Flying schools ask us for a hexacopter frame kit to train pilots on, sold with its motors, speed controllers, propellers and landing gear.
The school adds its own battery and flight electronics, and its students land hard.

1. Volume is 300 kits a year. It is a middle-priced product.
2. Size class: 1,000 mm from motor to opposite motor. The kit weighs 4.5 kg at most, without battery.
3. It carries a 1.8 kg payload and the schools' battery: six cells, 22.2 V, 16 Ah, 195 x 75 x 65 mm, 2.1 kg, with an XT90 plug rated at 90 A.
4. It flies at least 18 minutes so loaded, with total thrust at least 1.6 times the loaded weight.
5. It folds by hand, without tools and with propellers on, into a case 500 mm square and 600 mm high inside.
6. Locked arms have no play. A released arm must not drop on fingers.
7. Propeller blades are held still in transit.
8. There is at least 250 mm between the ground and whatever holds battery and payload.
9. It takes, under a cover, a flight controller of 54 x 39 x 16 mm, a receiver of 32 x 18 x 9 mm and a satellite and compass module of 22 x 22 x 8 mm.
10. The motors have the common propeller seat: 4 mm pilot, four M3 holes on a 12 mm circle. Fitting a propeller leaves no loose screws to lose in grass.
11. It works from damp grass and survives a short shower.
12. A school can replace a blade, an arm or a landing leg with hand tools.
13. We are a small-batch machining, sheet-metal and moulding shop. We neither lay up nor cut carbon plate, and each mould must be simple enough to pay back at this volume.

**Design reasoning**

**What the flight asks**

1. **Loads.** Kit 4.4 kg, battery 2.1 kg and payload 1.8 kg make 8.3 kg; I size for 8.5 kg, or 83.4 N. Each rotor then hovers at 13.9 N. For a student's landing I take 3 g on one side of the gear: 8.5 x 9.81 x 3 = 250 N.

2. **Propellers of 18 inches.** On a 1,000 mm circle, neighbouring rotors stand 500 mm apart. Twenty-inch propellers (508 mm) would overlap. Fifteen-inch ones need 18/15 = 1.2 times the ideal hover power. Eighteen inches leaves about 42 mm between tips.

3. **Direct-drive motors.** Hover takes about 0.32 N m at 3,500 rpm, or 117 W a shaft. At 78% efficiency, six draw 6 x 117 / 0.78 / 22.2 = 41 A. The motor is rated at 0.35 N m, only 9% more, so its heat in hover must be tested. At 335 rpm a volt it gives 0.0285 N m an ampere, so 25 A gives 0.7 N m, enough for 30 N of thrust. Each speed controller is set to draw at most 15 A from the battery, which stops steady thrust at 23.5 N; I still size the parts for 30. A gearbox would add weight and wear for nothing.

**A metre of arms in a half-metre case**

4. **Arms fold down.** The fold pins lie 128 mm from the centre, and an arm with its pod reaches 409 mm beyond. Swung sideways through 90 degrees, the pod ends would lie on a circle of radius √(128² + 409²) = 429 mm, far outside the case. Folded down, with blades laid along the arms, the craft is about 455 mm across.

5. **Two landing hoops.** The two arms that point over the gear fold down between a hoop's legs, and the pod stops about 35 mm above its lower tube. Four separate feet would also clear, but they dig into grass. The hoops are 20 x 0.8 mm 6063-T6 tube. A pad stands 131 mm outside its leg socket, so 125 N a leg gives 125 x 131 / 223 mm³ = 73 MPa, well inside this alloy's yield of 170 MPa.

**A lock without play**

6. **Thrust closes the hinge.** Full thrust gives 30 x 0.379 = 11.4 N m; I size the hinge for 16 N m. Thrust presses the arm socket's flat back onto the hinge bracket. The plates, 34.5 mm apart, take this as a pair of 330 N forces.

7. **A toggle lever and a sprung catch.** A threaded collar takes several turns on each of six arms and can be left half done. A plain bolt needs clearance, and 0.1 mm at 15 mm from the pin becomes 2.5 mm at the rotor. Here a lever and link slide a 4 mm bolt over a hardened catch. The arm rises 5.5 degrees and the catch is level, so the bolt wedges; this rise costs 0.5% of lift. Four disc springs, nested in pairs, press the catch up with 2 x 305 x 12.5 / 22.7 = 336 N, or 5.1 N m about the pin. The arm's weight asks 1.2 N m, and 3.6 in a landing at 3 g; two springs alone would give 2.6. The link lies 1 mm past centre, and two ball plungers keep the lever shut.

8. **Friction for the released arm.** Polyurethane washers, squeezed from 1.5 to 1.25 mm in the fork, give an estimated 1.3 N m.

**Arm, pod and rotor**

9. **Carbon tube, 23 x 21 mm, bought to length.** At the socket's mouth, 30 x 342 / 364 mm³ = 28 MPa, where woven carbon-fibre epoxy bears some 400. A 16 x 14 mm tube, at 62 MPa, would also hold, but would bend three times as far. One jig drills both rivet holes, which sets the motor square to the hinge.

10. **Moulded pod, finned lid.** The pod clamps the tube, carries the motor and houses its controller. Steel sleeves take the motor screws' clamp, since nylon creeps. The aluminium lid cools the controller and has a drain at its low side.

11. **Two 695 bearings in each motor.** The lower one carries lift against a shoulder; the upper one slides, and a wave washer takes up the play.

12. **Folding propellers.** Blades turn on posts between an aluminium hub and a top plate. Two captive M3 screws hold the hub to the motor. One hub serves both hands: two 2 mm steel pegs, pressed into the pair of holes for its hand, stand 6 mm out below it. The motor caps come in two kinds, each with holes for the pegs of its own hand only. A foam holder clips on the arm and grips the folded blades in two slits.

**Body, battery and compass**

13. **Two 6061 plates,** since carbon plate is ruled out. The lower one is 3 mm thick, to bear the leg sockets. The upper one, of 2 mm, is a ring with a spine for the electronics, open enough for a finger to reach the arm plugs. A formed ASA canopy covers both.

14. **A tray clamped to the hoops** carries battery and payload, 38 N, held by two straps.

15. **Wiring.** The battery feeds a central board with six fused XT30 outlets. Each arm has two 16 AWG leads and a signal pair inside its tube; loops between the plates pay out the 19 mm that folding takes. A silicone bush takes their pull. The compass lies in the tail, 104 mm from the centre, and the battery leads leave at the opposite end.

**Making 300 a year**

- Plates, tray, hub plates, links and catches: laser-cut; the catches are then hardened, and the lower plate is spot-faced to 2 mm round its grommet.
- Brackets, arm sockets, levers, posts and hubs: milled 6061.
- Motor bases, caps, shafts and lids: turned first, so that fits share one axis.
- Pods (1,800 a year), leg sockets, tray clamps and blades: moulded PA6-GF30. Tube seats are cored with draft, then drilled to size.
- Canopy: vacuum formed, which needs only a cheap tool.
- Hoops: bent soft, then aged.
- Rotor rings: turned from steel tube. Fold pins: stainless bar, sawn, tapped and ground.
- Power boards and speed controllers, from a supplier: placed, reflowed and, once their leads are soldered, varnished with the plugs masked.
- Skid pads and lead bushes: pressed rubber. Blade holders: die-cut foam.
- Bought: tubes, stators, magnets, bearings, springs, connectors, straps and screws.

**Assembly and service**

1. Build and balance each bell, then join it to its base.
2. Build lever, link and socket; bond and rivet the tube, then fit the pod.
3. Fit the motor. Feed the controller's leads through the arm, then close the lid.
4. Slide pads, clamps and leg sockets onto the hoops.
5. Fit brackets, posts, board, hoops and tray to the lower plate.
6. Pin in the arms, those with CW and CCW motor caps in turn, set the catch screws with the latches shut, and plug the arms in. Then fit upper plate, electronics and canopy.
7. Press the pegs into the hubs, each pair in the holes for its hand. Build the propellers and add the foam holders.

A blade needs two M3 screws out. An arm needs the canopy off, its plugs pulled, a fold screw undone and its fold pin pushed out; the new one needs its catch screw set afresh and must have a motor cap of the same hand, or the wrong propeller will fit it. A hoop is slower: its socket nuts lie between the plates.

**Check against the brief**

- Volume: the processes suit it. Price: not costed; parts and moulds must be, against a figure still to be asked of the buyer.
- Wheelbase: met, 1,000 mm at the blades.
- Mass: 4.4 kg estimated, with about 0.15 kg of leads, so little is left under the 4.5 kg; to be weighed.
- Payload and battery: to be tested in flight. The battery overhangs the tray by about 13 mm at each end, and the payload has to share its straps.
- Flight time: 16 Ah x 0.8 / 41 A = 18.7 minutes, a thin margin; to be tested.
- Thrust: 83.4 x (90/41)^⅔ = 141 N at the plug's limit, 1.7 times the weight; to be tested. The school must set the 90 A limit in its flight controller. Lest it forget and the plug overheat, each speed controller stops at 90 / 6 = 15 A from the battery, which costs some steering at full throttle.
- Folded size: met, about 455 mm across and 533 mm high for a case of 500 by 600, by hand.
- Play: met in flight and in a level landing at 3 g, where the arm's 3.6 N m stays under the catch's 5.1; missed in a harder one. A landing on one hoop also rolls the craft and jerks the near arms up harder than 3 g, so their rotors can still dip about 7 mm before the springs go solid; the drop test must show that they spring back and stay locked. The miss stays open: the near arms' load must be worked out and the catch springs stiffened to suit. The four springs also make the lever pull harder.
- Released arm: missed. 1.3 against 1.2 N m is too thin a margin for fingers, the more so after wear. Thicker washers must give about twice the friction, also when wet; their size needs a trial, and folding will take more force.
- Blades in transit: held by the foam; to be tested.
- Ground clearance: met, about 298 mm under the straps, where 250 is asked.
- Electronics: met; the flight controller has at least 12 mm above it.
- Propeller seat and captive screws: met, with a 4 mm pilot and four M3 holes on a 12 mm circle. Both hands share one hub, so without its pegs a pilot could fit the wrong propeller. On a cap of the other hand they hold the hub 6 mm off, and its screws reach only 5.5 mm.
- Damp and showers: to be tested. Speed controllers and power board are varnished, but the bearings are not sealed: 695-2RS, of the same size, must replace them.
- Hard landings: to be drop-tested. The hoop sees 73 MPa, but the plate round a leg socket is the weak spot: at 2 mm, 16,400 N mm / (2 x 46 x 2²/6) mm³ would be 267 MPa, close to its yield of about 275. The lower plate is therefore 3 mm: 267 x (2/3)² = 119 MPa, for about 70 g more. That counts on both long sides of the socket, but the outer has only 12 mm of plate beyond it; the inner alone would see 238 MPa. Plate and nylon flange must be worked out as drawn, and stiffened if need be.
- Repairs with hand tools: met.
- Shop limits: met for carbon, which is bought as tube and only drilled; the moulds' payback is not costed. Circuit boards are outside its trades and need a supplier.

Pulling the battery plug is the only hard isolation.

**To do next**

1. Find the thicker fold washers by trial, wet and dry, and add them to the model below, which still lacks them.
2. Try the washers and the lever by hand.
3. Make the changes, finish the sums and the costing, and run every test still open above.
4. Release it only once these are passed; until then the washers, the catch, the bearings, the sums, the costing and the tests hold it up.

design.py (build123d, millimetres) builds the pieces and their assembly, and ends with product, the parts list, where each made piece names the folder of its shop programs. Its other words: bodies: what moves as one, the first standing still; joins: how the copies of a body hold; joints: a tree, each at 0 in the pose drawn; stops: copies that meet at the end of a range; loops: pins that close a linkage; followers: pushed along until they touch; cables: drawn only; order: each copy with the way it comes from, and how far; show: about six seconds of the product at work; along: threaded on before the wire is fixed; beside: lies by the product; in_place: wound, tied or threaded where it sits; carries: the load of its use; yearly: how many are made in a year; spec: the ratings, loads, sizes and flows of such a product; drives: what moves each axis; tools: tool points with their payload; balances: it walks, flies, swims or balances. Part 1 of 3:

FILE: design.py
"""Folding training hexacopter, 1000 mm wheelbase, with its six propellers and blade holders laid out beside it."""
import functools
import math

from build123d import *


# ---- Airframe
ARMS = 6
FOLD_R, FOLD_Z = 128, 468  # fold pin: radius and height
DIHEDRAL, FOLD_RANGE = 5.5, 90
ARM_LENGTH = 379  # fold pin to rotor axis
PLATE, LOWER_PLATE, CENTRE_WINDOW, LEG_WINDOW = 2, 3, 74, 18  # the leg sockets bend the lower plate
M3_CLEAR, WASHER = 3.2, 0.5
PITCH = {3: 0.5, 4: 0.7, 5: 0.8}
LEAD_IN = 0.3

# ---- Hinge bracket: x outward and z up from the fold pin
BRACKET_W, BRACKET_BACK, BRACKET_FACE = 36, -26, -5.5
BRACKET_FOOT, BRACKET_TOP, BRACKET_LIP, LIP_BACK = -6, 28.5, 35, -9.5
FORK_W, FORK_LEAD, CHEEK_R, CHEEK_TOP = 30.2, 0.8, 6, 20
WINDOW_W, WINDOW_Z, WINDOW_R = 24, (-3.5, 16), 4.5  # cable way
SIDE_WINDOW, SILL_BACK = (-16, 10, 14, 12), -13  # x, z, length, height; the floor is open behind the sill
GROOVE_W, GUIDE_Z = 16, 25.5  # passes the lever's nose; below that height it narrows to guide the catch
TONGUE_BACK, TONGUE_W, TONGUE_Z = -11, 20, (-8.5, -5.5)  # keys the bracket to the lower plate, and its face stops the folded arm
FOLD_WASHER, WASHER_SEAT = (10, 1.5), 0.65  # the fork squeezes each by 17%: 1.3 N m of friction, against 1.2 of the level arm's weight
BRACKET_FEET = [(x, y) for x in (-10.5, -21.5) for y in (-15, 15)]
BRACKET_HEADS = [(-20, y) for y in (-15, 15)]
FRAME_THREAD = 7
FOLD_PIN_D, FOLD_PIN_PLAY, FOLD_PIN_THREAD, KNUCKLE_BORE = 6, 0.02, 9.5, 6.02
DECK_Z, ROOF_Z = FOLD_Z + BRACKET_FOOT, FOLD_Z + BRACKET_TOP  # inner faces of the centre plates

# ---- Arm socket and latch: x along the arm and z across it, from the fold pin
TUBE_D, TUBE_WALL, TUBE_Z, TUBE_START = 23, 1, 9, 8
TUBE_BORE, SLEEVE_D = 23.1, 27.5
KNUCKLE_R = SLEEVE_D / 2 - TUBE_Z
SOCKET_W, SOCKET_MOUTH, SOCKET_HEEL, PAD_END, COVE_R = 29, 37, 8, 33, 4.2
EARS_W, EAR_GAP, EAR_END, EAR_TOP, EAR_FLOOR = 22, 15.4, 28.5, 34, 21.8
CABLE_HOLE_D, CABLE_HOLE_Z = 14, 12
BUSH_L, BUSH_LIP, BUSH_SQUEEZE, BUSH_SLIT = 11, (16.6, 2), 0.6, 0.8  # grips the arm's three leads
HARNESS_Y, HARNESS_Z = 3.6, 10.5
POWER_WIRE, SIGNAL_WIRE, PACK_WIRE, WIRE_SQUEEZE = 3, 2, 5.5, 0.9  # 16 AWG, a twisted pair, 10 AWG
RIVET_HOLE, RIVET_GRIP, SOCKET_RIVET_X = 3.3, 3.4, 18
RIVET_D, RIVET_HEAD, RIVET_RIM, RIVET_CROWN, RIVET_BULB, RIVET_MANDREL, MANDREL_GRIP = 3.2, 6.7, 0.45, 1.3, 4.6, 2, 2.5
LATCH_Z, PIVOT_X, BOLT_X = 28.5, 6, 18
PIVOT_D, BOLT_D, SLOT_W, PIN_PRESS = 5, 4, 4.1, 0.03
LEVER_W, LEVER_GAP, LEVER_SLOT, LEVER_WEB, LEVER_WEB_START, LEVER_RANGE = 15, 10, 4.2, 11.5, -6, 38
LEVER_EYE, LUG_R, LUG_BOSS, LUG_SINK = (37.5, -1), 5, 1, (5.8, 2)  # the link's screw lies 1 past centre
LEVER_HOLLOWS = ((-30, 13.2), (21.5, 33))  # from and to, where the slot widens to the gap
DETENT, DETENT_LOBE = (17.6, 0.85), 3.2  # a ball on each side of the lever snaps under the edge of the ear's slot: 6 N at the tip lifts it
PLUNGER_D, PLUNGER_L, BALL_D, BALL_STROKE = 4, 5, 3, 0.9
LINK_T, LINK_W, LINK_END_R, LINK_ARCH = 4, 5, 3.7, 3  # it arches inside the lever
LINK_EYE, LEVER_BORE, LEVER_SCREW_HOLE = 3.05, 5.05, 3.1
LINK_LENGTH = math.dist((PIVOT_X + LEVER_EYE[0], LEVER_EYE[1]), (BOLT_X, 0))
CATCH_T, CATCH_TIP, CATCH_SCREW_X, CATCH_HOLE = 5, 19, -20, 5.2  # the bolt wedges on it at the dihedral's slope
CATCH_W, CATCH_FORK, CATCH_LEAD, CATCH_RELIEF = 9.2, (10, 4.8), (0.7, 20), 1.1
# The catch rocks on a fulcrum, and four disc springs, nested in pairs under its screw, press its tip up against the bolt with 340 N, four times what the arm's weight asks.
# The screw is set with the latch shut: down solid, then 70 degrees back. The gap under the tail takes up 0.35 of wear at the bolt
CATCH_TOP, FULCRUM_W, TAIL_GAP = 28.12, 2, 0.3
GUIDE_W, GROOVE_Z = CATCH_W + 0.2, CATCH_TOP - CATCH_T - TAIL_GAP
DISC_D, DISC_BORE, DISC_T, DISC_CONE = 10, 5.2, 0.5, 0.075  # DIN 2093 A 10, pressed down from a cone of 0.25: 305 N

# ---- Motor pod: x along the arm and z along the rotor, from where the tube's axis meets the rotor's
POD_D, POD_TOP, POD_RIM, POD_WALL, POD_DECK, DRAFT = 60, 10, -13, 2.3, 3, 1
SLEEVE_MOUTH, SLEEVE_STOP, SLEEVE_PASSAGE, POD_RIVET_X = -72, -33, 20, -54
POD_LUGS, POD_LUG_Z, POD_LUG_R, LUGS_W, SLIT, SLIT_END = (-64.5, -46), -18.5, 4.5, 9, 1.6, -38
LID_D, LID_TOP, LID_FACE = 57, -12, -17.5
LID_WELL, LID_POST_D, LID_DRAIN = (54.8, 3.5), 7, (-24, 2)  # the board lies on four posts, clear of the rim; the drain is at the low side
FINS, FIN_PITCH, FIN_T, FIN_ROOT, FIN_TIP = 8, 3.5, 1.5, -16.5, -19.5
LID_SCREW_R, LID_SINK, LID_SINK_D, BOSS_D, BOSS_PILOT = 23.4, -15, 6, 6.4, 2.5
BOARD_T, ESC_D = 1.6, 54.6
LIMITER_D = 5  # steel sleeves in the deck carry the motor screws' clamp
PHASE_X, PHASE_PITCH, PHASE_PLUG, PHASE_TAIL = 21, 3.5, (11.9, 5.2), (10, 4.4, 2.5)  # MR30: the motor's plug meets the controller's as the board goes in
HEADER_H, HEADER_NOSE, PLUG_PLAY = 7, 6, 0.3

# ---- Motor: z from its foot
MOTOR_D, BASE_H, BASE_FLOOR, BASE_WALL = 58, 7, 1.6, 1.3
BASE_RIB, BASE_PAD_H, MOTOR_BOLT_R = 7, 5, 12.5  # four M3 on a 25 circle
SPINDLE_D, SPINDLE_TOP, SPINDLE_BORE, SHOULDER_D = 17, 20, 11.5, 20
BEARING_BORE, BEARING_D, BEARING_W, BEARING_TRACK, BEARING_Z = 5, 13, 4, (7.5, 0.15, 2), (3, 16)  # 695
BEARING_SEATS = (12.985, 13.02)  # N7 below; the upper ring slides
WAVE_D, WAVE_BORE, WAVE_T, WAVE_H = 12.6, 10, 0.2, 0.7  # 1.18 high when free: it lifts the upper ring with 19 N
STATOR_D, STATOR_H, STATOR_Z, STATOR_SLOTS, POLES, AIR_GAP = 50, 8, 9.7, 24, 28, 0.3
RING_D, RING_BORE, RING_Z, CAP_Z, CAP_TOP = 57, 54.6, 7.3, 20, 26
CAP_SPIGOT, CAP_INSIDE, CAP_ROOF, CAP_HUB_D, CAP_HUB_Z = 18.7, 52.4, 24.6, 18, 21
SEAT_D, SEAT_Z, STUB_D, STUB_TOP, PROP_BOLT_R = 24, 27.5, 4, 33, 6  # propeller seat: 4 pilot, four M3 on a 12 circle
COLLAR_D, SHAFT_PRESS, SHAFT_THREAD, GLUE_GAP = 7, 0.03, 7, 0.02
VENTS, VENT_W, VENT_CUTTER = 8, 0.9, 25
BASE_VENTS, CAP_VENTS = ((2.2, 4.3), 4.2), ((21.2, 23.2), 4.5)  # heights of the rows of slits, and their depth
LEAD_WINDOW = ((2.9, 3.6), 2)  # two more cuts open one pair of slits at the phase leads

# ---- Propeller
HUB_PITCH, HUB_END_R, HUB_MID_R, HUB_WAIST = 42, 7.5, 9.5, 13.6
HUB_FLANGE, HUB_H, HUB_BLOCK, HUB_POST_D, HUB_THREAD = 2.5, 10, 25, 6, 6.8
HUB_BORE, HUB_SINK_D, HUB_SINK_Z, HUB_RECESS = 4.02, 6.2, 2.5, (19, 14, 9, 0.5)
PROP_SCREW, PROP_WAIST = 8, (2.3, 3)  # captive in the hub's thread; its waist runs free there, so the head draws the hub onto the cap
PEG_D, PEG_REACH, PEG_HOLE = 2, 6, 2.2  # the pegs reach further than the screws, and hold the hub off a cap of the other hand
HUB_PEGS = {"CW": [(-3.7, 5.6), (3.7, -5.6)], "CCW": [(3.7, 5.6), (-3.7, -5.6)]}  # no quarter turn brings one pair over the other's holes
HUB_PLATE, CONE_H, THRUST_WASHER = 2, 2, 0.5
BLADE_SWING = (103, 99)  # from straight out until the leading or the trailing edge meets the hub
ROOT_H = HUB_H - HUB_FLANGE - 2 * THRUST_WASHER - 0.12
ROOT_SEAT, ROOT_RING = (9.6, 1.1), 1.5  # an O-ring, squeezed 19%, gives 40 N mm of friction against 14 of the blade's weight
BLADE_EDGE = 0.8
# span, leading edge, trailing edge, their heights, thickness: 18 x 5.5 inches
BLADE_ROOT = [(4.5, 5, -5, 0, 0, 4.4), (10, 7.2, -7.8, 0.6, -0.4, 4.4), (20, 10, -14, 3, -2.2, 4.2), (31, 12.4, -21.4, 5.4, -4.2, 3.9), (41, 14, -28, 6.5, -5.6, 3.6)]
BLADE_SPAN = [BLADE_ROOT[-1], (68, 15.2, -25, 5.9, -4.4, 3.2), (95, 15.5, -22, 4.8, -3, 2.8), (122, 14.8, -19, 3.7, -2.1, 2.4),
              (149, 13.4, -16, 2.9, -1.4, 2), (176, 11.6, -13, 2.3, -1, 1.6), (203, 9.4, -10, 1.9, -0.8, 1.2)]
BLADE_TIP = [BLADE_SPAN[-1], (205.5, 8.7, -9.7, 1.8, -0.8, 1.2), (208, 6.5, -9.4, 1.5, -0.8, 1.1)]
# x, y, turn, upside down, hand, and the bearing of the left and the right blade
PROPELLERS = [(-335, -377, 15, True, "CW", 107.5, 111), (-217, -353, 22, False, "CCW", 100.5, 107.5), (-32, -340, -1, False, "CW", 94.5, 101.5),
              (88, -330, 2, True, "CCW", 89.5, 96.5), (267, -336, 4, False, "CCW", 82, 89), (404, -335, -4, True, "CW", 80, 87)]
MOTOR_OF, CARRY_OVER = (4, 5, 2, 1, 3, 0), (40, 130, 70, 100, 160, 40)  # the motor that takes each propeller, the hands in turn; how far over it the pilot carries it
HOLDER_T, HOLDER_BORE, HOLDER_THROAT, HOLDER_SLIT = 12, 21.5, 16, (38, 0.3)  # a knife cut grips each folded blade; the die runs it in from the flank
HOLDERS = [(-274, 136, 0), (-267, 21, 0), (-262, -78, 3), (272, 147, 0), (273, 35, 0), (276, -73, -3)]

# ---- Canopy: z from its rim
CANOPY_Z, CANOPY_WALL, CANOPY_DRAFT, CANOPY_BLEND = 459.5, 1.05, 3, 5
SKIRT, NOSE, NOSE_W = 124, 138, 85
DOME, SPINE, PANELS = (72.5, 310), (73, 400), (73.5, 315)  # height and radius of each crown
NOTCH_W, NOTCH_R, NOTCH_CORNER = 37.4, 114.5, 6.5
RECESS_Z, RECESS_LEDGE, RECESS_DRAFT = 42.5, 0.3, 15
CANOPY_SCREW_Z, CANOPY_HOLE = 20.5, 3.4
POST_W, POST_BACK, POST_SCREW, POST_THREAD = 7, 13.2, 9.6, 6.5  # from the canopy's rim inward
POST_TOE, TOE_NOTCH = (4.4, 1.8), 6.4  # the toe clocks the post in a notch of the lower plate
POSTS = [(angle, NOSE if angle % 90 == 0 else SKIRT) for angle in range(30, 360, 60)]

# ---- Landing gear
LEG_D, LEG_WALL, LEG_LEAN, LEG_SPREAD, LEG_BEND_R = 20, 0.8, 13.3, 18.5, 40
SKID_X, SKID_Z, SKID_HALF = 193, 14, 141
LEG_BORE, LEG_RING_D, LEG_END, LEG_MOUTH, LEG_BOLT = 20.1, 25, -6, -28, -19.5  # along the leg from the lower plate
FLANGE_T, FLANGE_SIZE, FLANGE_HOLES = 4, (26.5, 46), [(x, y) for x in (-8, 8) for y in (-18.5, 18.5)]
CLAMP_Z, CLAMP_H, CLAMP_LUG, CLAMP_LUG_R, TAB_T, TAB_R = 316, 27.5, (18.5, 22), 5.5, 6, 7
TRAY_Z, TRAY_SIZE, TRAY_SCREW = CLAMP_Z + TAB_T, (164, 168), (97, 88)
TRAY_SLOTS, TRAY_SLOT_Y, TRAY_SLOT = (59, 67.5, 76), 46, (22, 4)
INSERT_HOLE = 4  # for an M3 heat-set insert
SKID_PAD_L, SKID_PAD_D, SKID_PAD_Y, SKID_PAD_GRIP = 35, 26, 122, 1
STRAP_W, STRAP_T = 20, 1.4
FRONT_STRAP = [(-75, 1), (-72, 14), (-59, 23), (-38, 26), (-11, 26), (22, 33), (45, 40), (62, 30), (79, 12), (86.5, -2), (77, -14), (52, -17), (32, -19), (6, -23), (-22, -21), (-50, -13), (-70, -9)]
REAR_STRAP = [(-75, 1), (-81, 13), (-88, 28), (-87, 45), (-73, 55), (-54, 47), (-35, 34), (-18, 28), (4, 21), (25, 25), (46, 31), (65, 21), (81, 8), (86, -3), (72, -9), (30, -11), (-25, -11), (-60, -10), (-72, -7)]
STRAP_TAIL = [(-24, 29.5), (-12, 35), (4, 39), (24, 36), (45, 35), (68, 24), (92, 3)]

# ---- Electrics
PACK_VOLTS, PEAK_AMPS, CONTROLLER_AMPS = 22.2, 25, 40  # six cells; each motor at its peak torque; its controller's rating
POWER_BOARD_D, POWER_SPACER, POWER_SCREWS = 100, 5, [(angle, 41) for angle in (30, 150, 210, 330)]
OUTLET_R, OUTLET_PITCH, BATTERY_PADS = 35, 5, [(-7, -12.5), (7, -12.5)]
GROMMET_AT, GROMMET_HOLE, GROMMET_FACE = (6, -106), 16, 22  # a spot face under the lower plate leaves the 2 that the grommet grips
PLUG_AT = (10, -108, 355)
ESC_PADS, WIRE_HOLE = {"plus": (-22.6, -5.2), "minus": (-22.6, 5.2), "signal": (-22.6, 0)}, 1.9
THERMAL_PAD, THERMAL_X, PAD_SQUEEZE, PILOT_SOCKET = (14, 36, 2), 3, 0.3, (0, 34)  # the pad lies under the transistors
PILOT_SIZE, PILOT_PAD, RECEIVER_SIZE, RECEIVER_Y = (39, 54, 16), 2, (32, 18, 9), -66
COMPASS_SIZE, COMPASS_Y = (22, 22, 8), 104  # in the tail, away from the pack's leads

ABOVE, BELOW = (Align.CENTER, Align.CENTER, Align.MIN), (Align.CENTER, Align.CENTER, Align.MAX)


def sin(angle):
    return math.sin(math.radians(angle))


def cos(angle):
    return math.cos(math.radians(angle))


def tan(angle):
    return math.tan(math.radians(angle))


def turned(point, angle):
    return (point[0] * cos(angle) - point[1] * sin(angle), point[0] * sin(angle) + point[1] * cos(angle))


def mirrored(half):
    """The corners on the right of the y axis, and back down the left."""
    return half + [(-x, *rest) for x, *rest in reversed(half) if x]


def outline(corners):
    """A face through corners (x, y) or (x, y, radius)."""
    points, runs = [Vector(*corner[:2]) for corner in corners], []
    for k, (corner, at) in enumerate(zip(corners, points)):
        back, ahead = (points[k - 1] - at).normalized(), (points[(k + 1) % len(points)] - at).normalized()
        radius, half = corner[2] if len(corner) > 2 else 0, back.get_angle(ahead) / 2
        runs.append([at + back * (radius / tan(half)), at + (back + ahead).normalized() * (radius / sin(half) - radius), at + ahead * (radius / tan(half))] if radius else [at])
    edges = [Edge.make_three_point_arc(*run) for run in runs if len(run) > 1]
    edges += [Edge.make_line(a[-1], b[0]) for a, b in zip(runs, runs[1:] + runs[:1]) if (a[-1] - b[0]).length > 1e-6]
    face = Face(Wire.combine(edges)[0])
    return face if face.normal_at().Z > 0 else -face


def spun(profile):
    """A solid of revolution about z through corners (radius, z)."""
    with BuildPart() as body:
        revolve(Plane.XZ * outline(profile), Axis.Z)
    return body.part


def tapped(size, depth):
    """A blind tapped hole below z = 0, with its drilled run-out."""
    core, end = (size - PITCH[size]) / 2, -depth - 2 * PITCH[size]
    return spun([(0, 0), (size / 2, 0), (size / 2, -depth), (core, -depth), (core, end), (0, end - core * tan(20))])


def facing(at, way):
    """A place whose z points along way."""
    return Plane(at, z_dir=way).location


# ================================================================ Body
def plate_outline(gap):
    """Twelve sides and two noses, a gap inside the canopy's rim."""
    half = NOSE_W / 2 - gap - 0.5
    with BuildSketch() as shape:
        RegularPolygon(SKIRT - gap, 12, major_radius=False, rotation=15)
        Rectangle(2 * half, 2 * (NOSE - gap))
        inside = lambda corner: abs(abs(corner.X) - half) < 0.01 and abs(corner.Y) < SKIRT
        fillet(shape.vertices().filter_by(inside, reverse=True), 11 - gap)
        fillet(shape.vertices().filter_by(inside), 2)
    return shape.sketch


def frame_holes(on_bracket):
    holes = [turned((FOLD_R + x, y), 60 * k) for k in range(ARMS) for x, y in on_bracket]
    return holes + [turned((rim - POST_SCREW, 0), angle) for angle, rim in POSTS]


def lower_holes():
    legs = [(place * Pos(x, y)).position for place in FLANGE_PLACES for x, y in FLANGE_HOLES]
    return frame_holes(BRACKET_FEET) + [(at.X, at.Y) for at in legs] + [turned((r, 0), angle) for angle, r in POWER_SCREWS]


def both_sides(half):
    """The corners on one side of the x axis, and back along the other."""
    return half + [(x, -y, *rest) for x, y, *rest in reversed(half) if y]


def make_lower_plate():
    slot = TONGUE_W / 2 + 0.1
    with BuildPart() as plate:
        with BuildSketch():
            add(plate_outline(2.4))
            with PolarLocations(0, ARMS):
                add(outline(both_sides([(44, 21.5, 3), (60, 29, 5), (91, 16, 5)])), mode=Mode.SUBTRACT)
                add(outline(both_sides([(FOLD_R + BRACKET_BACK, slot, 3), (SKIRT, slot)])), mode=Mode.SUBTRACT)  # takes the bracket's tongue
            add(outline(mirrored([(7, 76, 3), (28, 92, 5), (28, 120, 5)])), mode=Mode.SUBTRACT)
            with Locations(*[Rot(0, 0, angle) * Pos(rim, 0) for angle, rim in POSTS]):
                Rectangle(2 * TOE_NOTCH, POST_W + 0.2, mode=Mode.SUBTRACT)
            Circle(CENTRE_WINDOW / 2, mode=Mode.SUBTRACT)
            with Locations(*[(place.position.X, place.position.Y) for place in FLANGE_PLACES]):
                Circle(LEG_WINDOW / 2, mode=Mode.SUBTRACT)
            with Locations(GROMMET_AT):
                Circle(GROMMET_HOLE / 2, mode=Mode.SUBTRACT)
            with Locations(*lower_holes()):
                Circle(M3_CLEAR / 2, mode=Mode.SUBTRACT)
        extrude(amount=LOWER_PLATE)
        with Locations((*GROMMET_AT, 0)):
            Cylinder(GROMMET_FACE / 2, LOWER_PLATE - PLATE, align=ABOVE, mode=Mode.SUBTRACT)
    return plate.part


def make_upper_plate():
    """A ring that takes the arms' push, with a tab on each bracket screw and post, and a spine for the avionics."""
    edge, catch, ring, tab = FOLD_R + LIP_BACK - 0.3, FOLD_R + BRACKET_BACK - 1, (90, 102), 9
    with BuildPart() as plate:
        with BuildSketch():
            RegularPolygon(ring[1], 12, major_radius=False, rotation=15)
            RegularPolygon(ring[0], 12, major_radius=False, rotation=15, mode=Mode.SUBTRACT)  # a finger reaches the outlets here
            with PolarLocations(0, ARMS):
                add(outline(both_sides([(ring[0], 24), (ring[1], 24), (edge, BRACKET_W / 2, 2), (edge, tab, 2), (catch, tab, 2)])))  # the catch lifts out between the tabs
            for angle, rim in POSTS:
                start = 0 if rim == SKIRT else ring[1]
                add(Rot(0, 0, angle) * outline(both_sides([(start, tab / 2), (rim - POST_SCREW + tab / 2, tab / 2, 4)])))
            RectangleRounded(PILOT_SIZE[0], PILOT_SIZE[1], 5)
            add(outline(mirrored([(RECEIVER_SIZE[1] / 2, -ring[0]), (RECEIVER_SIZE[1] / 2, COMPASS_Y + COMPASS_SIZE[1] / 2, 3)])))
            with Locations(*frame_holes(BRACKET_HEADS)):
                Circle(M3_CLEAR / 2, mode=Mode.SUBTRACT)
        extrude(amount=PLATE)
    return plate.part


def crowned(plan, crown, inset, edge):
    """A drafted wall under a spherical crown, rounded where they meet."""
    height, radius = crown
    with BuildPart() as body:
        extrude(plan, height + 3, taper=CANOPY_DRAFT)
        with Locations((0, 0, height - radius)):
            Sphere(radius - inset, rotation=(0, 90, 0), mode=Mode.INTERSECT)
        fillet(body.faces().filter_by(GeomType.SPHERE).edges(), edge - inset)
    return body.part


@functools.cache
def canopy_body(inset):
    """The canopy as a solid; with the wall as inset, the room under it."""
    half, nose = NOSE_W / 2 - inset, NOSE - inset
    skirt = outline([(*turned(((SKIRT - inset) / cos(15), 0), angle), 18 - inset) for angle in range(15, 360, 30)])
    spine = outline(mirrored([(half, -nose, 11 - inset), (half, -100, 40 - inset), (half - 17, 0, 150 + inset), (half, 100, 40 - inset), (half, nose, 11 - inset)]))
    panel = outline([(x, side * (y - inset), 11 - inset) for x, y, side in ((55 + inset, 13, -1), (110 - inset, 22, -1), (110 - inset, 22, 1), (55 + inset, 13, 1))])
    raised = [crowned(spine, SPINE, inset, 6), *[Rot(0, 0, angle) * crowned(panel, PANELS, inset, 7) for angle, rim in POSTS if rim == SKIRT]]
    with BuildPart() as body:
        add(crowned(skirt, DOME, inset, 10))
        for feature in raised:
            under = body.part
            add(feature)
            fillet(new_edges(under, feature, combined=body.part), CANOPY_BLEND + inset)
        with BuildSketch(Plane.XY.offset(RECESS_Z - inset)):  # a recess for each lever's nose
            with PolarLocations(0, ARMS):
                add(canopy_notch(RECESS_LEDGE + inset * tan(45 - RECESS_DRAFT / 2)))
        extrude(amount=SPINE[0] - RECESS_Z, taper=-RECESS_DRAFT, mode=Mode.SUBTRACT)
    return body.part


def canopy_screw(angle, rim):
    """On the canopy's outer face, square to it."""
    return Rot(0, 0, angle) * Pos(rim - CANOPY_SCREW_Z * tan(CANOPY_DRAFT), 0, CANOPY_SCREW_Z) * Rot(0, 90 - CANOPY_DRAFT, 0)


def canopy_notch(wider=0):
    return outline(both_sides([(NOTCH_R - wider, NOTCH_W / 2 + wider, NOTCH_CORNER + wider), (NOSE, NOTCH_W / 2 + wider)]))


def make_canopy():
    with BuildPart() as canopy:
        add(canopy_body(0))
        add(canopy_body(CANOPY_WALL), mode=Mode.SUBTRACT)
        with BuildSketch():
            with PolarLocations(0, ARMS):
                add(canopy_notch())
        extrude(amount=SPINE[0], mode=Mode.SUBTRACT)
        with Locations(*[canopy_screw(*post) for post in POSTS]):
            Cylinder(CANOPY_HOLE / 2, 8, mode=Mode.SUBTRACT)
    return canopy.part


def post_side():
    """x from the canopy's rim, z from the lower plate."""
    face = lambda z: -CANOPY_WALL - (DECK_Z - CANOPY_Z + z) * tan(CANOPY_DRAFT)
    toe, drop = POST_TOE
    return outline([(-POST_BACK, 0), (-toe, 0, 1.6), (-toe, -drop), (face(-drop), -drop), (face(ROOF_Z - DECK_Z), ROOF_Z - DECK_Z), (-POST_BACK, ROOF_Z - DECK_Z)])


def post_holes():
    wall = Pos(0, 0, CANOPY_Z - DECK_Z) * canopy_screw(0, 0) * Pos(0, 0, -CANOPY_WALL * cos(CANOPY_DRAFT))
    return [(facing((-POST_SCREW, 0, 0), (0, 0, -1)), FRAME_THREAD), (Pos(-POST_SCREW, 0, ROOF_Z - DECK_Z), FRAME_THREAD), (wall, POST_THREAD)]


def make_canopy_post():
    with BuildPart() as post:
        extrude(Plane.XZ * post_side(), POST_W / 2, both=True)
        for place, depth in post_holes():
            with Locations(place):
                add(tapped(3, depth), mode=Mode.SUBTRACT)
    return post.part


# ================================================================ Hinge and latch
FOLD_STOP_X = -KNUCKLE_R  # the socket's heel lies flat on this face


def bracket_side():
    return outline([(BRACKET_BACK, BRACKET_FOOT), (CHEEK_R, BRACKET_FOOT, CHEEK_R), (CHEEK_R, CHEEK_TOP, 4), (BRACKET_FACE, CHEEK_TOP + 7, 5.5),
                    (BRACKET_FACE, BRACKET_LIP), (LIP_BACK, BRACKET_LIP), (LIP_BACK, BRACKET_TOP), (BRACKET_BACK, BRACKET_TOP)])


def bracket_window():
    low, high = WINDOW_Z
    return outline(mirrored([(WINDOW_W / 2, low, WINDOW_R), (WINDOW_W / 2, high, WINDOW_R)]))


def bracket_side_window():
    x, z, length, height = SIDE_WINDOW
    return outline([(x + i * length / 2, z + j * height / 2, 3.5) for i, j in ((-1, -1), (1, -1), (1, 1), (-1, 1))])


def bracket_holes():
    return [facing((x, y, BRACKET_FOOT), (0, 0, -1)) for x, y in BRACKET_FEET] + [Pos(x, y, BRACKET_TOP) for x, y in BRACKET_HEADS]


def bracket_tongue():
    return outline(both_sides([(TONGUE_BACK, TONGUE_W / 2, 2), (FOLD_STOP_X, TONGUE_W / 2)]))


def bracket_floor_window():
    return outline(both_sides([(BRACKET_BACK - 9, WINDOW_W / 2 - 0.5), (SILL_BACK, WINDOW_W / 2 - 0.5, 4.5)]))


def make_hinge_bracket():
    low, high = TONGUE_Z
    with BuildPart() as bracket:
        extrude(Plane.XZ * bracket_side(), BRACKET_W / 2, both=True)
        fork = [(FOLD_STOP_X, BRACKET_FOOT), (CHEEK_R, BRACKET_FOOT), (CHEEK_R, BRACKET_LIP), (BRACKET_FACE, BRACKET_LIP), (BRACKET_FACE, high), (FOLD_STOP_X, high)]
        extrude(Plane.XZ * outline(fork), FORK_W / 2, both=True, mode=Mode.SUBTRACT)
        lead = outline(both_sides([(CHEEK_R - FORK_LEAD, FORK_W / 2), (CHEEK_R, FORK_W / 2 + FORK_LEAD)]))
        extrude(lead, BRACKET_LIP, both=True, mode=Mode.SUBTRACT)
        extrude(Plane.XY.offset(low) * bracket_tongue(), BRACKET_FOOT - low)
        extrude(Plane.YZ * bracket_window(), -BRACKET_BACK, both=True, mode=Mode.SUBTRACT)
        extrude(Plane.XZ * bracket_side_window(), BRACKET_W, both=True, mode=Mode.SUBTRACT)
        extrude(bracket_floor_window(), BRACKET_FOOT, mode=Mode.SUBTRACT)
        for width, floor in ((GROOVE_W, GUIDE_Z), (GUIDE_W, GROOVE_Z)):
            with Locations((0, 0, floor)):
                Box(-2 * BRACKET_BACK, width, BRACKET_LIP, align=ABOVE, mode=Mode.SUBTRACT)
        with Locations((BRACKET_FACE - FULCRUM_W / 2, 0, GROOVE_Z)):
            Box(FULCRUM_W, GUIDE_W, TAIL_GAP, align=ABOVE)
        with Locations(sideways(-BRACKET_W / 2), sideways(BRACKET_W / 2)):
            CounterSinkHole(FOLD_PIN_D / 2, FOLD_PIN_D / 2 + LEAD_IN, BRACKET_W / 2, 90)
        with Locations(*bracket_holes()):
            add(tapped(3, FRAME_THREAD), mode=Mode.SUBTRACT)
        with Locations((CATCH_SCREW_X, 0, WINDOW_Z[1])):
            Cylinder(5 / 2, BRACKET_TOP, align=ABOVE, mode=Mode.SUBTRACT)  # M5
    return bracket.part


def catch_outline():
    root, gap = CATCH_FORK
    return outline(both_sides([(BRACKET_BACK, CATCH_W / 2, 1), (CATCH_TIP, CATCH_W / 2), (CATCH_TIP, gap / 2), (root, gap / 2, gap / 2)]))


def make_catch():
    drop, slope = CATCH_LEAD
    with BuildPart() as catch:
        extrude(catch_outline(), CATCH_T)
        lead = outline([(CATCH_TIP, CATCH_T - drop), (CATCH_TIP, CATCH_T), (CATCH_TIP - drop / tan(slope), CATCH_T)])
        relief = outline([(CATCH_TIP, CATCH_RELIEF), (CATCH_TIP, 0), (CATCH_TIP - CATCH_RELIEF / tan(DIHEDRAL), 0)])  # clears the socket
        for bevel in (lead, relief):
            extrude(Plane.XZ * bevel, CATCH_W, both=True, mode=Mode.SUBTRACT)
        with Locations((CATCH_SCREW_X, 0, CATCH_T)):
            Hole(CATCH_HOLE / 2)
    return catch.part


def make_fold_pin():
    radius, half = (FOLD_PIN_D - FOLD_PIN_PLAY) / 2, BRACKET_W / 2
    with BuildPart() as pin:
        Cylinder(radius, 2 * half)
        chamfer(pin.edges().filter_by(GeomType.CIRCLE), 0.3)
        with Locations(Pos(0, 0, half), facing((0, 0, -half), (0, 0, -1))):
            add(tapped(4, FOLD_PIN_THREAD), mode=Mode.SUBTRACT)
    return pin.part


def bolt_place(lift):
    """How far out the bolt stands when the lever is lifted."""
    x, z = turned(LEVER_EYE, lift)
    return PIVOT_X + x - math.sqrt(LINK_LENGTH ** 2 - z ** 2)


def socket_side():
    """The back face lies flat on the bracket when the arm is up, and the heel on its tongue when the arm is folded."""
    low = turned((BRACKET_FACE, 8), -DIHEDRAL)
    top = ((BRACKET_FACE + EAR_TOP * sin(DIHEDRAL)) / cos(DIHEDRAL), EAR_TOP, 1.5)
    leave, rest = math.degrees(math.atan2(low[1], low[0]) + math.acos(KNUCKLE_R / math.hypot(*low))), 180 + FOLD_RANGE - DIHEDRAL
    knuckle = (*turned((KNUCKLE_R / cos((rest - leave) / 2), 0), (rest + leave) / 2), KNUCKLE_R)
    heel, crown = (KNUCKLE_R - SOCKET_HEEL * cos(rest)) / sin(rest), TUBE_Z + SLEEVE_D / 2
    return outline([knuckle, (SOCKET_HEEL, heel), (SOCKET_MOUTH, heel), (SOCKET_MOUTH, crown), (EAR_END, crown), (EAR_END, EAR_TOP, 3), top, low])


COVE_Y = EARS_W / 2 + COVE_R
COVE_Z = math.sqrt((SLEEVE_D / 2 + COVE_R) ** 2 - COVE_Y ** 2)
PAD_HALF = COVE_Z - math.sqrt(COVE_R ** 2 - (COVE_Y - SOCKET_W / 2) ** 2)


def socket_section(ears):
    """Across the tube: the sleeve with a raised pad on each side, and the ears' block."""
    radius = SLEEVE_D / 2
    y, z = (v * radius / (radius + COVE_R) for v in (COVE_Y, COVE_Z))
    with BuildSketch() as section:
        with BuildLine():
            RadiusArc((0, -radius), (y, -z), -radius)
            RadiusArc((y, -z), (SOCKET_W / 2, -PAD_HALF), COVE_R)
            Line((SOCKET_W / 2, -PAD_HALF), (SOCKET_W / 2, PAD_HALF))
            if ears:
                RadiusArc((SOCKET_W / 2, PAD_HALF), (EARS_W / 2, COVE_Z), COVE_R)
                Polyline((EARS_W / 2, COVE_Z), (EARS_W / 2, EAR_TOP - TUBE_Z), (0, EAR_TOP - TUBE_Z))
            else:
                RadiusArc((SOCKET_W / 2, PAD_HALF), (y, z), COVE_R)
                RadiusArc((y, z), (0, radius), -radius)
            mirror(about=Plane.YZ)
        make_face()
    return section.sketch


def socket_slot():
    """The catch presses the bolt against its upper edge."""
    start, end, radius, top = BOLT_X - 0.3 - SLOT_W / 2, bolt_place(LEVER_RANGE) + BOLT_D / 2, SLOT_W / 2, LATCH_Z + BOLT_D / 2
    return outline([(start, top - SLOT_W, radius), (end, top - SLOT_W, radius), (end, top, radius), (start, top, radius)])


def socket_pad():
    return outline([(0, TUBE_Z - 6.5), (PAD_END, TUBE_Z - 6.5, 6.5), (PAD_END, TUBE_Z + 6.5, 6.5), (0, TUBE_Z + 6.5)])


def make_arm_socket():
    across = lambda x: Plane((x, 0, TUBE_Z), (0, 1, 0), (1, 0, 0))
    with BuildPart() as socket:
        with BuildSketch(across(SOCKET_HEEL)):
            Circle(SLEEVE_D / 2)
        extrude(amount=SOCKET_MOUTH - SOCKET_HEEL)
        extrude(across(SOCKET_HEEL) * socket_section(False), PAD_END - SOCKET_HEEL, dir=(1, 0, 0))
        extrude(across(SOCKET_HEEL) * socket_section(True), EAR_END - SOCKET_HEEL, dir=(1, 0, 0))
        heel = mirrored([(SOCKET_W / 2, -SLEEVE_D), (SOCKET_W / 2, COVE_Z), (EARS_W / 2, COVE_Z), (EARS_W / 2, EAR_TOP - TUBE_Z)])
        extrude(across(SOCKET_HEEL) * outline(heel), -2 * SOCKET_HEEL)
        extrude(Plane.XZ * socket_side(), SOCKET_W, both=True, mode=Mode.INTERSECT)
        with BuildSketch(Plane.XZ.offset(SLEEVE_D / 2), Plane.XZ.offset(-SLEEVE_D / 2 - 1)):  # the pads' round ends
            with Locations((PAD_END, TUBE_Z)):
                Rectangle(20, 20)
            add(socket_pad(), mode=Mode.SUBTRACT)
        extrude(amount=1, mode=Mode.SUBTRACT)
        with Locations((0, 0, EAR_FLOOR)):
            Box(3 * SOCKET_MOUTH, EAR_GAP, EAR_TOP, align=ABOVE, mode=Mode.SUBTRACT)
        with Locations(across(SOCKET_MOUTH)):
            CounterSinkHole(TUBE_BORE / 2, TUBE_BORE / 2 + 0.4, 1, 90)
            Cylinder(TUBE_BORE / 2, SOCKET_MOUTH - TUBE_START, align=BELOW, mode=Mode.SUBTRACT)
        with Locations((0, 0, CABLE_HOLE_Z)):
            Cylinder(CABLE_HOLE_D / 2, SOCKET_MOUTH, rotation=(0, 90, 0), mode=Mode.SUBTRACT)
        extrude(Plane.XZ * socket_slot(), SOCKET_W, both=True, mode=Mode.SUBTRACT)
        for side in (-1, 1):
            with Locations(sideways(side * (SOCKET_W / 2 - WASHER_SEAT))):
                Cylinder(FOLD_WASHER[0] / 2 + 0.2, WASHER_SEAT, align=ABOVE, mode=Mode.SUBTRACT)
                CounterSinkHole(KNUCKLE_BORE / 2, KNUCKLE_BORE / 2 + LEAD_IN, SOCKET_W / 2, 90)
            with Locations(Pos(PIVOT_X, 0, LATCH_Z) * sideways(side * EARS_W / 2)):
                CounterSinkHole((PIVOT_D - PIN_PRESS) / 2, PIVOT_D / 2 + LEAD_IN, EARS_W / 2, 90)
        with Locations((SOCKET_RIVET_X, 0, TUBE_Z)):
            Cylinder(RIVET_HOLE / 2, SLEEVE_D, align=BELOW, mode=Mode.SUBTRACT)
    return socket.part


HARNESS = [(-HARNESS_Y, POWER_WIRE), (0, SIGNAL_WIRE), (HARNESS_Y, POWER_WIRE)]


def make_harness_bush():
    """About the cable hole. It opens at its slit to take the leads and is pushed in from behind; the lip springs out in the tube and takes their pull when the arm folds."""
    lip, height = BUSH_LIP
    with BuildPart() as bush:
        with Locations(((CABLE_HOLE_D + BUSH_SQUEEZE - lip) / 2 + 0.1, 0)):
            Cone(lip / 2 - 1.5, lip / 2, height, align=BELOW)
        Cylinder((CABLE_HOLE_D + BUSH_SQUEEZE) / 2, BUSH_L, align=ABOVE)
        for y, d in HARNESS:
            with Locations((HARNESS_Z - CABLE_HOLE_Z, y)):
                Hole(WIRE_SQUEEZE * d / 2)
        with Locations((HARNESS_Z - CABLE_HOLE_Z, lip / 2 - HARNESS_Y)):
            Box(BUSH_SLIT, lip, 3 * BUSH_L, mode=Mode.SUBTRACT)
    return bush.part


def lever_side():
    """From the lever's pivot. Shut, its lower edge lies on the bolt."""
    (x, z), eye, edge = LEVER_EYE, LUG_R, BOLT_D / 2
    with BuildSketch() as side:
        add(outline([(-eye, -eye, eye), (eye, -eye, eye), (eye, edge, 2), (x - eye, edge, 2.2), (x - eye, z - eye, eye), (x + eye, z - eye, eye), (x + eye, 10.8, 6),
                     (72.5, 14.8, 2), (72, 19.2, 2), (24, 13.6, 60), (12, 13.6, 25), (1, 16, 22), (-8, 14.4, 8), (-12.5, 9, 1.5), (-eye, 3, 5)]))
        with Locations(DETENT):
            Circle(DETENT_LOBE)
        fillet(side.vertices().filter_by(lambda corner: math.dist((corner.X, corner.Y), DETENT) < DETENT_LOBE + 0.1 and abs(corner.Y - edge) < 0.01), 2.1)
    return side.sketch


def lever_nose():  # forked to pass the catch
    return outline(both_sides([(LEVER_WEB_START - 14, LEVER_GAP / 2), (LEVER_WEB_START, LEVER_GAP / 2, 3.2)]))


def lever_hollows():
    return [outline(both_sides([(start, LEVER_GAP / 2, 4.2), (end, LEVER_GAP / 2, 4.2)])) for start, end in LEVER_HOLLOWS]


def make_lever():
    (x, z), (sink, depth), lugs = LEVER_EYE, LUG_SINK, LEVER_W / 2 + LUG_BOSS
    with BuildPart() as lever:
        extrude(Plane.XZ * lever_side(), LEVER_W / 2, both=True)
        with Locations((x, 0, z)):
            Cylinder(LUG_R - 0.3, 2 * lugs, rotation=(90, 0, 0))
        with Locations(Pos(x, 0, z) * sideways(-lugs)):
            CounterBoreHole(LEVER_SCREW_HOLE / 2, sink / 2, depth)
        for side in (-1, 1):
            with Locations(sideways(side * LEVER_W / 2)):
                CounterSinkHole(LEVER_BORE / 2, LEVER_BORE / 2 + LEAD_IN, LEVER_W / 2, 90)
            with Locations(Pos(DETENT[0], 0, DETENT[1]) * sideways(side * LEVER_W / 2)):
                CounterSinkHole((PLUNGER_D - PIN_PRESS) / 2, PLUNGER_D / 2 + LEAD_IN, LEVER_W / 2, 90)
        with BuildSketch(Plane.XY.offset(LEVER_WEB)):
            Rectangle(160, LEVER_SLOT)
            add(lever_hollows())
        extrude(amount=-20, mode=Mode.SUBTRACT)
        extrude(lever_nose(), 20, mode=Mode.SUBTRACT)
    return lever.part


def link_outline():
    end, radius, top = LINK_LENGTH, LINK_END_R, LINK_ARCH + LINK_W
    return outline([(-radius, -radius, radius), (radius, -radius, radius), (radius, LINK_ARCH, 2), (end - radius, LINK_ARCH, 2),
                    (end - radius, -radius, radius), (end + radius, -radius, radius), (end + radius, top, 7), (-radius, top, 7)])


def make_link():
    with BuildPart() as link:
        extrude(link_outline(), LINK_T)
        with Locations((0, 0, LINK_T)):
            CounterSinkHole((BOLT_D - PIN_PRESS) / 2, BOLT_D / 2 + LEAD_IN, counter_sink_angle=90)
        with Locations((LINK_LENGTH, 0, LINK_T)):
            CounterSinkHole(LINK_EYE / 2, LINK_EYE / 2 + LEAD_IN, counter_sink_angle=90)
    return link.part


def make_arm_tube():
    length = ARM_LENGTH + SLEEVE_STOP - TUBE_START
    with BuildPart() as tube:
        with BuildSketch(Plane.YZ):
            Circle(TUBE_D / 2)
            Circle(TUBE_D / 2 - TUBE_WALL, mode=Mode.SUBTRACT)
        extrude(amount=length)
        with Locations((SOCKET_RIVET_X - TUBE_START, 0, -TUBE_D / 2), (ARM_LENGTH + POD_RIVET_X - TUBE_START, 0, TUBE_D / 2)):
            Cylinder(RIVET_HOLE / 2, 4, mode=Mode.SUBTRACT)  # both in one jig: the rivets clock the pod to the socket
    return tube.part


# ================================================================ Motor pod
LID_SCREWS = [turned((LID_SCREW_R, 0), angle) for angle in range(45, 360, 90)]
MOTOR_BOLTS = [turned((MOTOR_BOLT_R, 0), angle) for angle in range(45, 360, 90)]
PROP_BOLTS = [turned((PROP_BOLT_R, 0), angle) for angle in range(0, 360, 90)]


def pod_room():
    """The hollow under the deck, with the lid's rebate and the four bosses."""
    inner, roof, rebate = POD_D / 2 - POD_WALL, POD_TOP - POD_DECK, LID_D / 2 + 0.1
    with BuildPart() as room:
        add(spun([(0, roof), (inner - (roof - LID_TOP) * tan(0.6), roof, 1), (inner, LID_TOP), (rebate, LID_TOP), (rebate + 0.1, POD_RIM), (0, POD_RIM)]))
        with BuildSketch(Plane((0, 0, roof), (1, 0, 0), (0, 0, -1))):
            with Locations(*[Pos(x, y) * Rot(0, 0, math.degrees(math.atan2(y, x))) for x, y in LID_SCREWS]):
                add(outline([(-BOSS_D / 2, -BOSS_D / 2, BOSS_D / 2), (8, -BOSS_D / 2), (8, BOSS_D / 2), (-BOSS_D / 2, BOSS_D / 2, BOSS_D / 2)]))
        extrude(amount=roof - LID_TOP - BOARD_T, taper=0.6, mode=Mode.SUBTRACT)
        with Locations(*[(x, y, 0) for x, y in LID_SCREWS]):
            Cone(BOSS_PILOT / 2 + 0.05, BOSS_PILOT / 2 - 0.1, -LID_TOP, align=BELOW)
    return room.part


def drilled_seat(d, depth):
    """A tube's seat below z = 0: a lead-in, the drilled bore and the drill's cone."""
    return spun([(0, 0), (d / 2 + 0.4, 0), (d / 2, -0.4), (d / 2, -depth), (0, -depth - d / 2 * tan(31))])


def cored_seat(d, depth):
    """The same as it is moulded, with draft and stock for the drill."""
    return spun([(0, 0), (d / 2 + 0.4, 0), (d / 2 - 0.1, -0.5), (d / 2 - 0.1 - depth * tan(0.6), -depth), (0, -depth)])


POD_MOUTH, POD_SEAT = facing((SLEEVE_MOUTH, 0, 0), (-1, 0, 0)), SLEEVE_STOP - SLEEVE_MOUTH


def pod_bore():
    """The tube's seat as cored, and the cables' passage behind it."""
    with BuildPart() as bore:
        add(POD_MOUTH * cored_seat(TUBE_BORE, POD_SEAT))
        with BuildSketch(Plane.YZ.offset(SLEEVE_STOP)):
            Circle(SLEEVE_PASSAGE / 2)
            split(bisect_by=Plane.XZ.offset(POD_DECK + 1 - POD_TOP), keep=Keep.TOP)
        extrude(amount=9, taper=DRAFT)
    return bore.part


def pod_slit():
    with BuildPart() as slit:
        with BuildSketch(Plane.XY.offset(POD_LUG_Z - POD_LUG_R - 1)):
            with Locations(((SLEEVE_MOUTH - 2 + SLIT_END) / 2, 0)):
                Rectangle(SLIT_END - SLEEVE_MOUTH + 2, SLIT + 0.3)
        extrude(amount=14, taper=0.6)
    return slit.part


def phase_section(wider=0):
    """An MR30 plug from above: one end is square, which keys it."""
    length, width = (size / 2 + wider for size in PHASE_PLUG)
    return outline(mirrored([(width, -length, 0.5), (width, length, width)]))


def pod_moulding():
    radius, length = POD_D / 2, -SLEEVE_MOUTH - 20
    with BuildPart() as pod:
        with BuildSketch(Plane.YZ.offset(SLEEVE_MOUTH)):
            Circle(SLEEVE_D / 2)
        extrude(amount=length)
        add(spun([(0, POD_TOP), (radius - 0.6, POD_TOP), (radius + 3, POD_TOP + 6), (0, POD_TOP + 6)]), mode=Mode.SUBTRACT)
        add(spun([(0, POD_RIM), (radius - 0.6, POD_RIM), (radius + 3, POD_RIM - 3), (0, POD_RIM - 3)]), mode=Mode.SUBTRACT)
        add(spun([(0, POD_TOP), (radius - POD_TOP * tan(DRAFT), POD_TOP), (radius, 0), (radius + POD_RIM * tan(DRAFT), POD_RIM), (0, POD_RIM)]))
        with BuildSketch():  # gussets on the parting line
            add(outline([(-52, -13), (-16, -24.5), (-16, 24.5), (-52, 13)]))
        extrude(amount=2, both=True, taper=5)
        with BuildPart(mode=Mode.PRIVATE) as lugs:
            for x in POD_LUGS:
                side = outline([(x - POD_LUG_R - 1, -10), (x - POD_LUG_R + 0.3, POD_LUG_Z - POD_LUG_R, POD_LUG_R - 0.4), (x + POD_LUG_R - 0.3, POD_LUG_Z - POD_LUG_R, POD_LUG_R - 0.4), (x + POD_LUG_R + 1, -10)])
                extrude(Plane.XZ * side, LUGS_W, both=True)
            faces = mirrored([(LUGS_W / 2 - 6 * tan(0.6), POD_LUG_Z - 6), (LUGS_W / 2 + 10 * tan(0.6), POD_LUG_Z + 10)])
            extrude(Plane.YZ * outline(faces), SLEEVE_MOUTH, mode=Mode.INTERSECT)
        add(lugs.part)
        for hollow in (pod_room(), pod_bore(), pod_slit()):
            add(hollow, mode=Mode.SUBTRACT)
        with BuildSketch(Plane.XY.offset(POD_TOP - POD_DECK)):
            Circle(11 / 2)
            with Locations(*MOTOR_BOLTS):
                Circle(LIMITER_D / 2 - 0.02)
            with Locations((PHASE_X, 0)):
                add(phase_section(PLUG_PLAY))
        extrude(amount=POD_DECK, mode=Mode.SUBTRACT)
        with Locations(*[(x, y, 0) for x, y in LID_SCREWS]):
            Cone(1.6, 2, POD_TOP, align=ABOVE, mode=Mode.SUBTRACT)  # cores the bosses from above
    return pod.part


def make_motor_pod():
    with BuildPart() as pod:
        add(pod_moulding())
        add(POD_MOUTH * drilled_seat(TUBE_BORE, POD_SEAT), mode=Mode.SUBTRACT)
        with Locations((POD_RIVET_X, 0, 0)):
            Cylinder(RIVET_HOLE / 2, SLEEVE_D, align=ABOVE, mode=Mode.SUBTRACT)
        with Locations(*[(x, 0, POD_LUG_Z) for x in POD_LUGS]):
            Cylinder(M3_CLEAR / 2, 2 * LUGS_W, rotation=(90, 0, 0), mode=Mode.SUBTRACT)
    return pod.part


FIN_BAND = (FINS - 1) * FIN_PITCH + FIN_T


def lid_profile():
    return [(0, FIN_TIP), (LID_D / 2 - 2, FIN_TIP), (LID_D / 2, FIN_TIP + 3), (LID_D / 2, LID_TOP - 0.3), (LID_D / 2 - 0.3, LID_TOP), (0, LID_TOP)]


def thermal_outline():
    return Pos(THERMAL_X, 0) * outline(mirrored([(THERMAL_PAD[0] / 2, side * THERMAL_PAD[1] / 2, 3) for side in (-1, 1)]))


def lid_well():
    """The hollow under the board, between the four posts."""
    with BuildSketch() as well:
        Circle(LID_WELL[0] / 2)
        with PolarLocations(LID_SCREW_R, len(LID_SCREWS), 45):
            add(outline(both_sides([(-LID_POST_D / 2, LID_POST_D / 2, LID_POST_D / 2), (LID_POST_D, LID_POST_D / 2)])), mode=Mode.SUBTRACT)
        fillet(well.vertices().filter_by(lambda corner: math.hypot(corner.X, corner.Y) > LID_WELL[0] / 2 - 0.01 and abs(corner.Y) > 1), 2.1)
    return well.sketch


THERMAL_Z = LID_TOP - THERMAL_PAD[2] + PAD_SQUEEZE


def make_pod_lid():
    floor = LID_TOP - LID_WELL[1]
    with BuildPart() as lid:
        add(spun(lid_profile()))
        extrude(Plane.XY.offset(floor) * lid_well(), LID_WELL[1], mode=Mode.SUBTRACT)
        extrude(Plane.XY.offset(floor) * thermal_outline(), THERMAL_Z - floor)
        with Locations((LID_DRAIN[0], 0)):
            Hole(LID_DRAIN[1] / 2)
        with Locations(*[(side * (FIN_BAND + LID_D) / 2, 0, LID_FACE) for side in (-1, 1)]):
            Box(LID_D, LID_D, 5, align=BELOW, mode=Mode.SUBTRACT)
        with Locations((0, 0, FIN_ROOT)), GridLocations(FIN_PITCH, 0, FINS - 1, 1):
            Box(FIN_PITCH - FIN_T, LID_D, 5, align=BELOW, mode=Mode.SUBTRACT)
        with Locations(*[facing((x, y, LID_FACE), (0, 0, -1)) for x, y in LID_SCREWS]):
            CounterBoreHole(M3_CLEAR / 2, LID_SINK_D / 2, LID_SINK - LID_FACE, 10)
    return lid.part


PHASE_PINS = [(PHASE_X, k * PHASE_PITCH) for k in (1, 0, -1)]


def make_speed_controller():
    with BuildPart() as board:
        with BuildSketch():
            Circle(ESC_D / 2)
            with Locations(*LID_SCREWS):
                Circle(M3_CLEAR / 2, mode=Mode.SUBTRACT)
            with Locations(*PHASE_PINS, ESC_PADS["plus"], ESC_PADS["minus"]):
                Circle(WIRE_HOLE / 2, mode=Mode.SUBTRACT)
        extrude(amount=BOARD_T)
    return board.part


# ================================================================ Motor
def vents(rows, depth, count=VENTS):
    """Rows of sawn cooling slits round the motor."""
    with BuildPart() as cuts:
        with Locations(*[(0, 0, z) for z in rows]), PolarLocations(MOTOR_D / 2 + VENT_CUTTER / 2 - depth, count):
            Cylinder(VENT_CUTTER / 2, VENT_W, align=ABOVE)
    return cuts.part

def base_outside():
    rim, spindle = MOTOR_D / 2, SPINDLE_D / 2 - GLUE_GAP
    return [(rim - 0.3, 0), (rim, 0.3), (rim, BASE_H - 0.3), (rim - 0.3, BASE_H), (SHOULDER_D / 2, BASE_H), (SHOULDER_D / 2, STATOR_Z), (spindle, STATOR_Z), (spindle, SPINDLE_TOP - 0.5), (spindle - 0.5, SPINDLE_TOP)]


def base_bore():
    (tight, free), low, high = (d / 2 for d in BEARING_SEATS), BEARING_Z[0] + BEARING_W, BEARING_Z[1] - WAVE_H
    return [(free + 0.3, SPINDLE_TOP), (free, SPINDLE_TOP - 0.3), (free, high), (SPINDLE_BORE / 2, high), (SPINDLE_BORE / 2, low), (tight, low), (tight, 0.3), (tight + 0.3, 0)]


def phase_tail(wider=0):
    length, width = (size / 2 + wider for size in PHASE_TAIL[:2])
    return outline(mirrored([(width, -length, width), (width, length, width)]))


def base_pad():
    """Four ribs that carry the screws' threads."""
    with BuildSketch() as pad:
        Circle(SHOULDER_D / 2)
        for angle in (45, 135):
            SlotCenterToCenter(2 * MOTOR_BOLT_R, BASE_RIB, angle)
        fillet(pad.vertices().filter_by(lambda corner: math.hypot(corner.X, corner.Y) < SHOULDER_D / 2 + 0.01 and abs(corner.Y) > 1), 2.6)
    return pad.sketch


def make_motor_base():
    inside = MOTOR_D / 2 - BASE_WALL
    with BuildPart() as base:
        add(spun(base_outside() + base_bore()))
        add(spun([(SHOULDER_D / 2, BASE_H), (SHOULDER_D / 2, BASE_PAD_H), (inside, BASE_PAD_H), (inside, BASE_H)]), mode=Mode.SUBTRACT)
        with BuildSketch(Plane.XY.offset(BASE_FLOOR)):
            Circle(inside)
            add(base_pad(), mode=Mode.SUBTRACT)
        extrude(amount=BASE_PAD_H - BASE_FLOOR, mode=Mode.SUBTRACT)
        add(vents(*BASE_VENTS), mode=Mode.SUBTRACT)
        add(vents(*LEAD_WINDOW, 1), mode=Mode.SUBTRACT)
        with BuildSketch():
            with Locations(*MOTOR_BOLTS):
                Circle(3 / 2)  # M3
            with Locations((PHASE_X, 0)):
                add(phase_tail(0.05))  # the plug is potted in here, which keeps water out of the pod
        extrude(amount=BASE_PAD_H, mode=Mode.SUBTRACT)
    return base.part


def cap_outside():
    spigot, rim, seat = RING_BORE / 2 - GLUE_GAP, MOTOR_D / 2, SEAT_D / 2
    return [(spigot - 0.3, CAP_SPIGOT), (spigot, CAP_SPIGOT + 0.3), (spigot, CAP_Z), (rim, CAP_Z), (rim, CAP_TOP - 0.6), (rim - 0.6, CAP_TOP), (seat, CAP_TOP), (seat, SEAT_Z - 0.4), (seat - 0.4, SEAT_Z)]


def motor_cap(hand):
    bore = BEARING_BORE / 2
    with BuildPart() as cap:
        add(spun([*cap_outside(), (bore, SEAT_Z), (bore, CAP_HUB_Z + 0.3), (bore + 0.3, CAP_HUB_Z), (CAP_HUB_D / 2, CAP_HUB_Z), (CAP_HUB_D / 2, CAP_ROOF), (CAP_INSIDE / 2, CAP_ROOF), (CAP_INSIDE / 2, CAP_SPIGOT)]))
        add(vents(*CAP_VENTS), mode=Mode.SUBTRACT)
        with Locations(*[(x, y, SEAT_Z) for x, y in PROP_BOLTS]):
            Hole(3 / 2)  # M3
        with Locations(*[(x, y, SEAT_Z) for x, y in HUB_PEGS[hand]]):
            CounterSinkHole(PEG_HOLE / 2, PEG_HOLE / 2 + LEAD_IN, counter_sink_angle=90)
    return cap.part


def make_motor_cap_cw():
    return motor_cap("CW")


def make_motor_cap_ccw():
    return motor_cap("CCW")


def make_rotor_ring():
    with BuildPart() as ring:
        with BuildSketch():
            Circle(RING_D / 2)
            Circle(RING_BORE / 2, mode=Mode.SUBTRACT)
        extrude(amount=CAP_Z - RING_Z)
    return ring.part


def shaft_profile():
    journal, seat, stub, end = BEARING_BORE / 2, (BEARING_BORE + SHAFT_PRESS) / 2, STUB_D / 2 - 0.01, BEARING_Z[0]
    return [(0, end), (journal - 0.3, end), (journal, end + 0.3), (journal, SPINDLE_TOP), (COLLAR_D / 2, SPINDLE_TOP), (COLLAR_D / 2, CAP_HUB_Z), (seat, CAP_HUB_Z),
            (seat, SEAT_Z - 0.6), (stub, SEAT_Z - 0.1), (stub, STUB_TOP - 0.4), (stub - 0.4, STUB_TOP), (0, STUB_TOP)]


def make_motor_shaft():
    with BuildPart() as shaft:
        add(spun(shaft_profile()))
        with Locations(facing((0, 0, BEARING_Z[0]), (0, 0, -1))):
            add(tapped(3, SHAFT_THREAD), mode=Mode.SUBTRACT)
    return shaft.part


def make_stator():
    with BuildPart() as stack:
        with BuildSketch():
            Circle(STATOR_D / 2)
            Circle(SPINDLE_D / 2, mode=Mode.SUBTRACT)
            with PolarLocations(0, STATOR_SLOTS, 180 / STATOR_SLOTS):
                add(outline([(15, -1), (23.8, -2.1), (24.2, -0.7), (26, -0.7), (26, 0.7), (24.2, 0.7), (23.8, 2.1), (15, 1)]), mode=Mode.SUBTRACT)
        extrude(amount=STATOR_H)
    return stack.part


def make_windings():
    with BuildPart() as coils:
        with BuildSketch(Plane.YZ.offset(15.6), mode=Mode.PRIVATE) as coil:
            RectangleRounded(3.8, STATOR_H + 5, 1.8)
            Rectangle(2.2, STATOR_H, mode=Mode.SUBTRACT)
        one = extrude(Plane.YZ.offset(15.6) * coil.sketch_local, 7.8, mode=Mode.PRIVATE)
        with Locations((0, 0, STATOR_H / 2)), PolarLocations(0, STATOR_SLOTS):
            add(one)
        add(spun([(14.5, -0.3), (17, -0.3), (17, -2), (14.5, -2)]))  # the jumpers between the coils
    return coils.part


def make_magnets():
    inner = STATOR_D / 2 + AIR_GAP
    with BuildPart() as magnets:
        with BuildSketch():
            Circle(RING_BORE / 2 - 0.03)
            Circle(inner, mode=Mode.SUBTRACT)
            with PolarLocations(inner, POLES):
                Rectangle(2.6, 1, mode=Mode.SUBTRACT)
        extrude(amount=STATOR_H + 2)
    return magnets.part
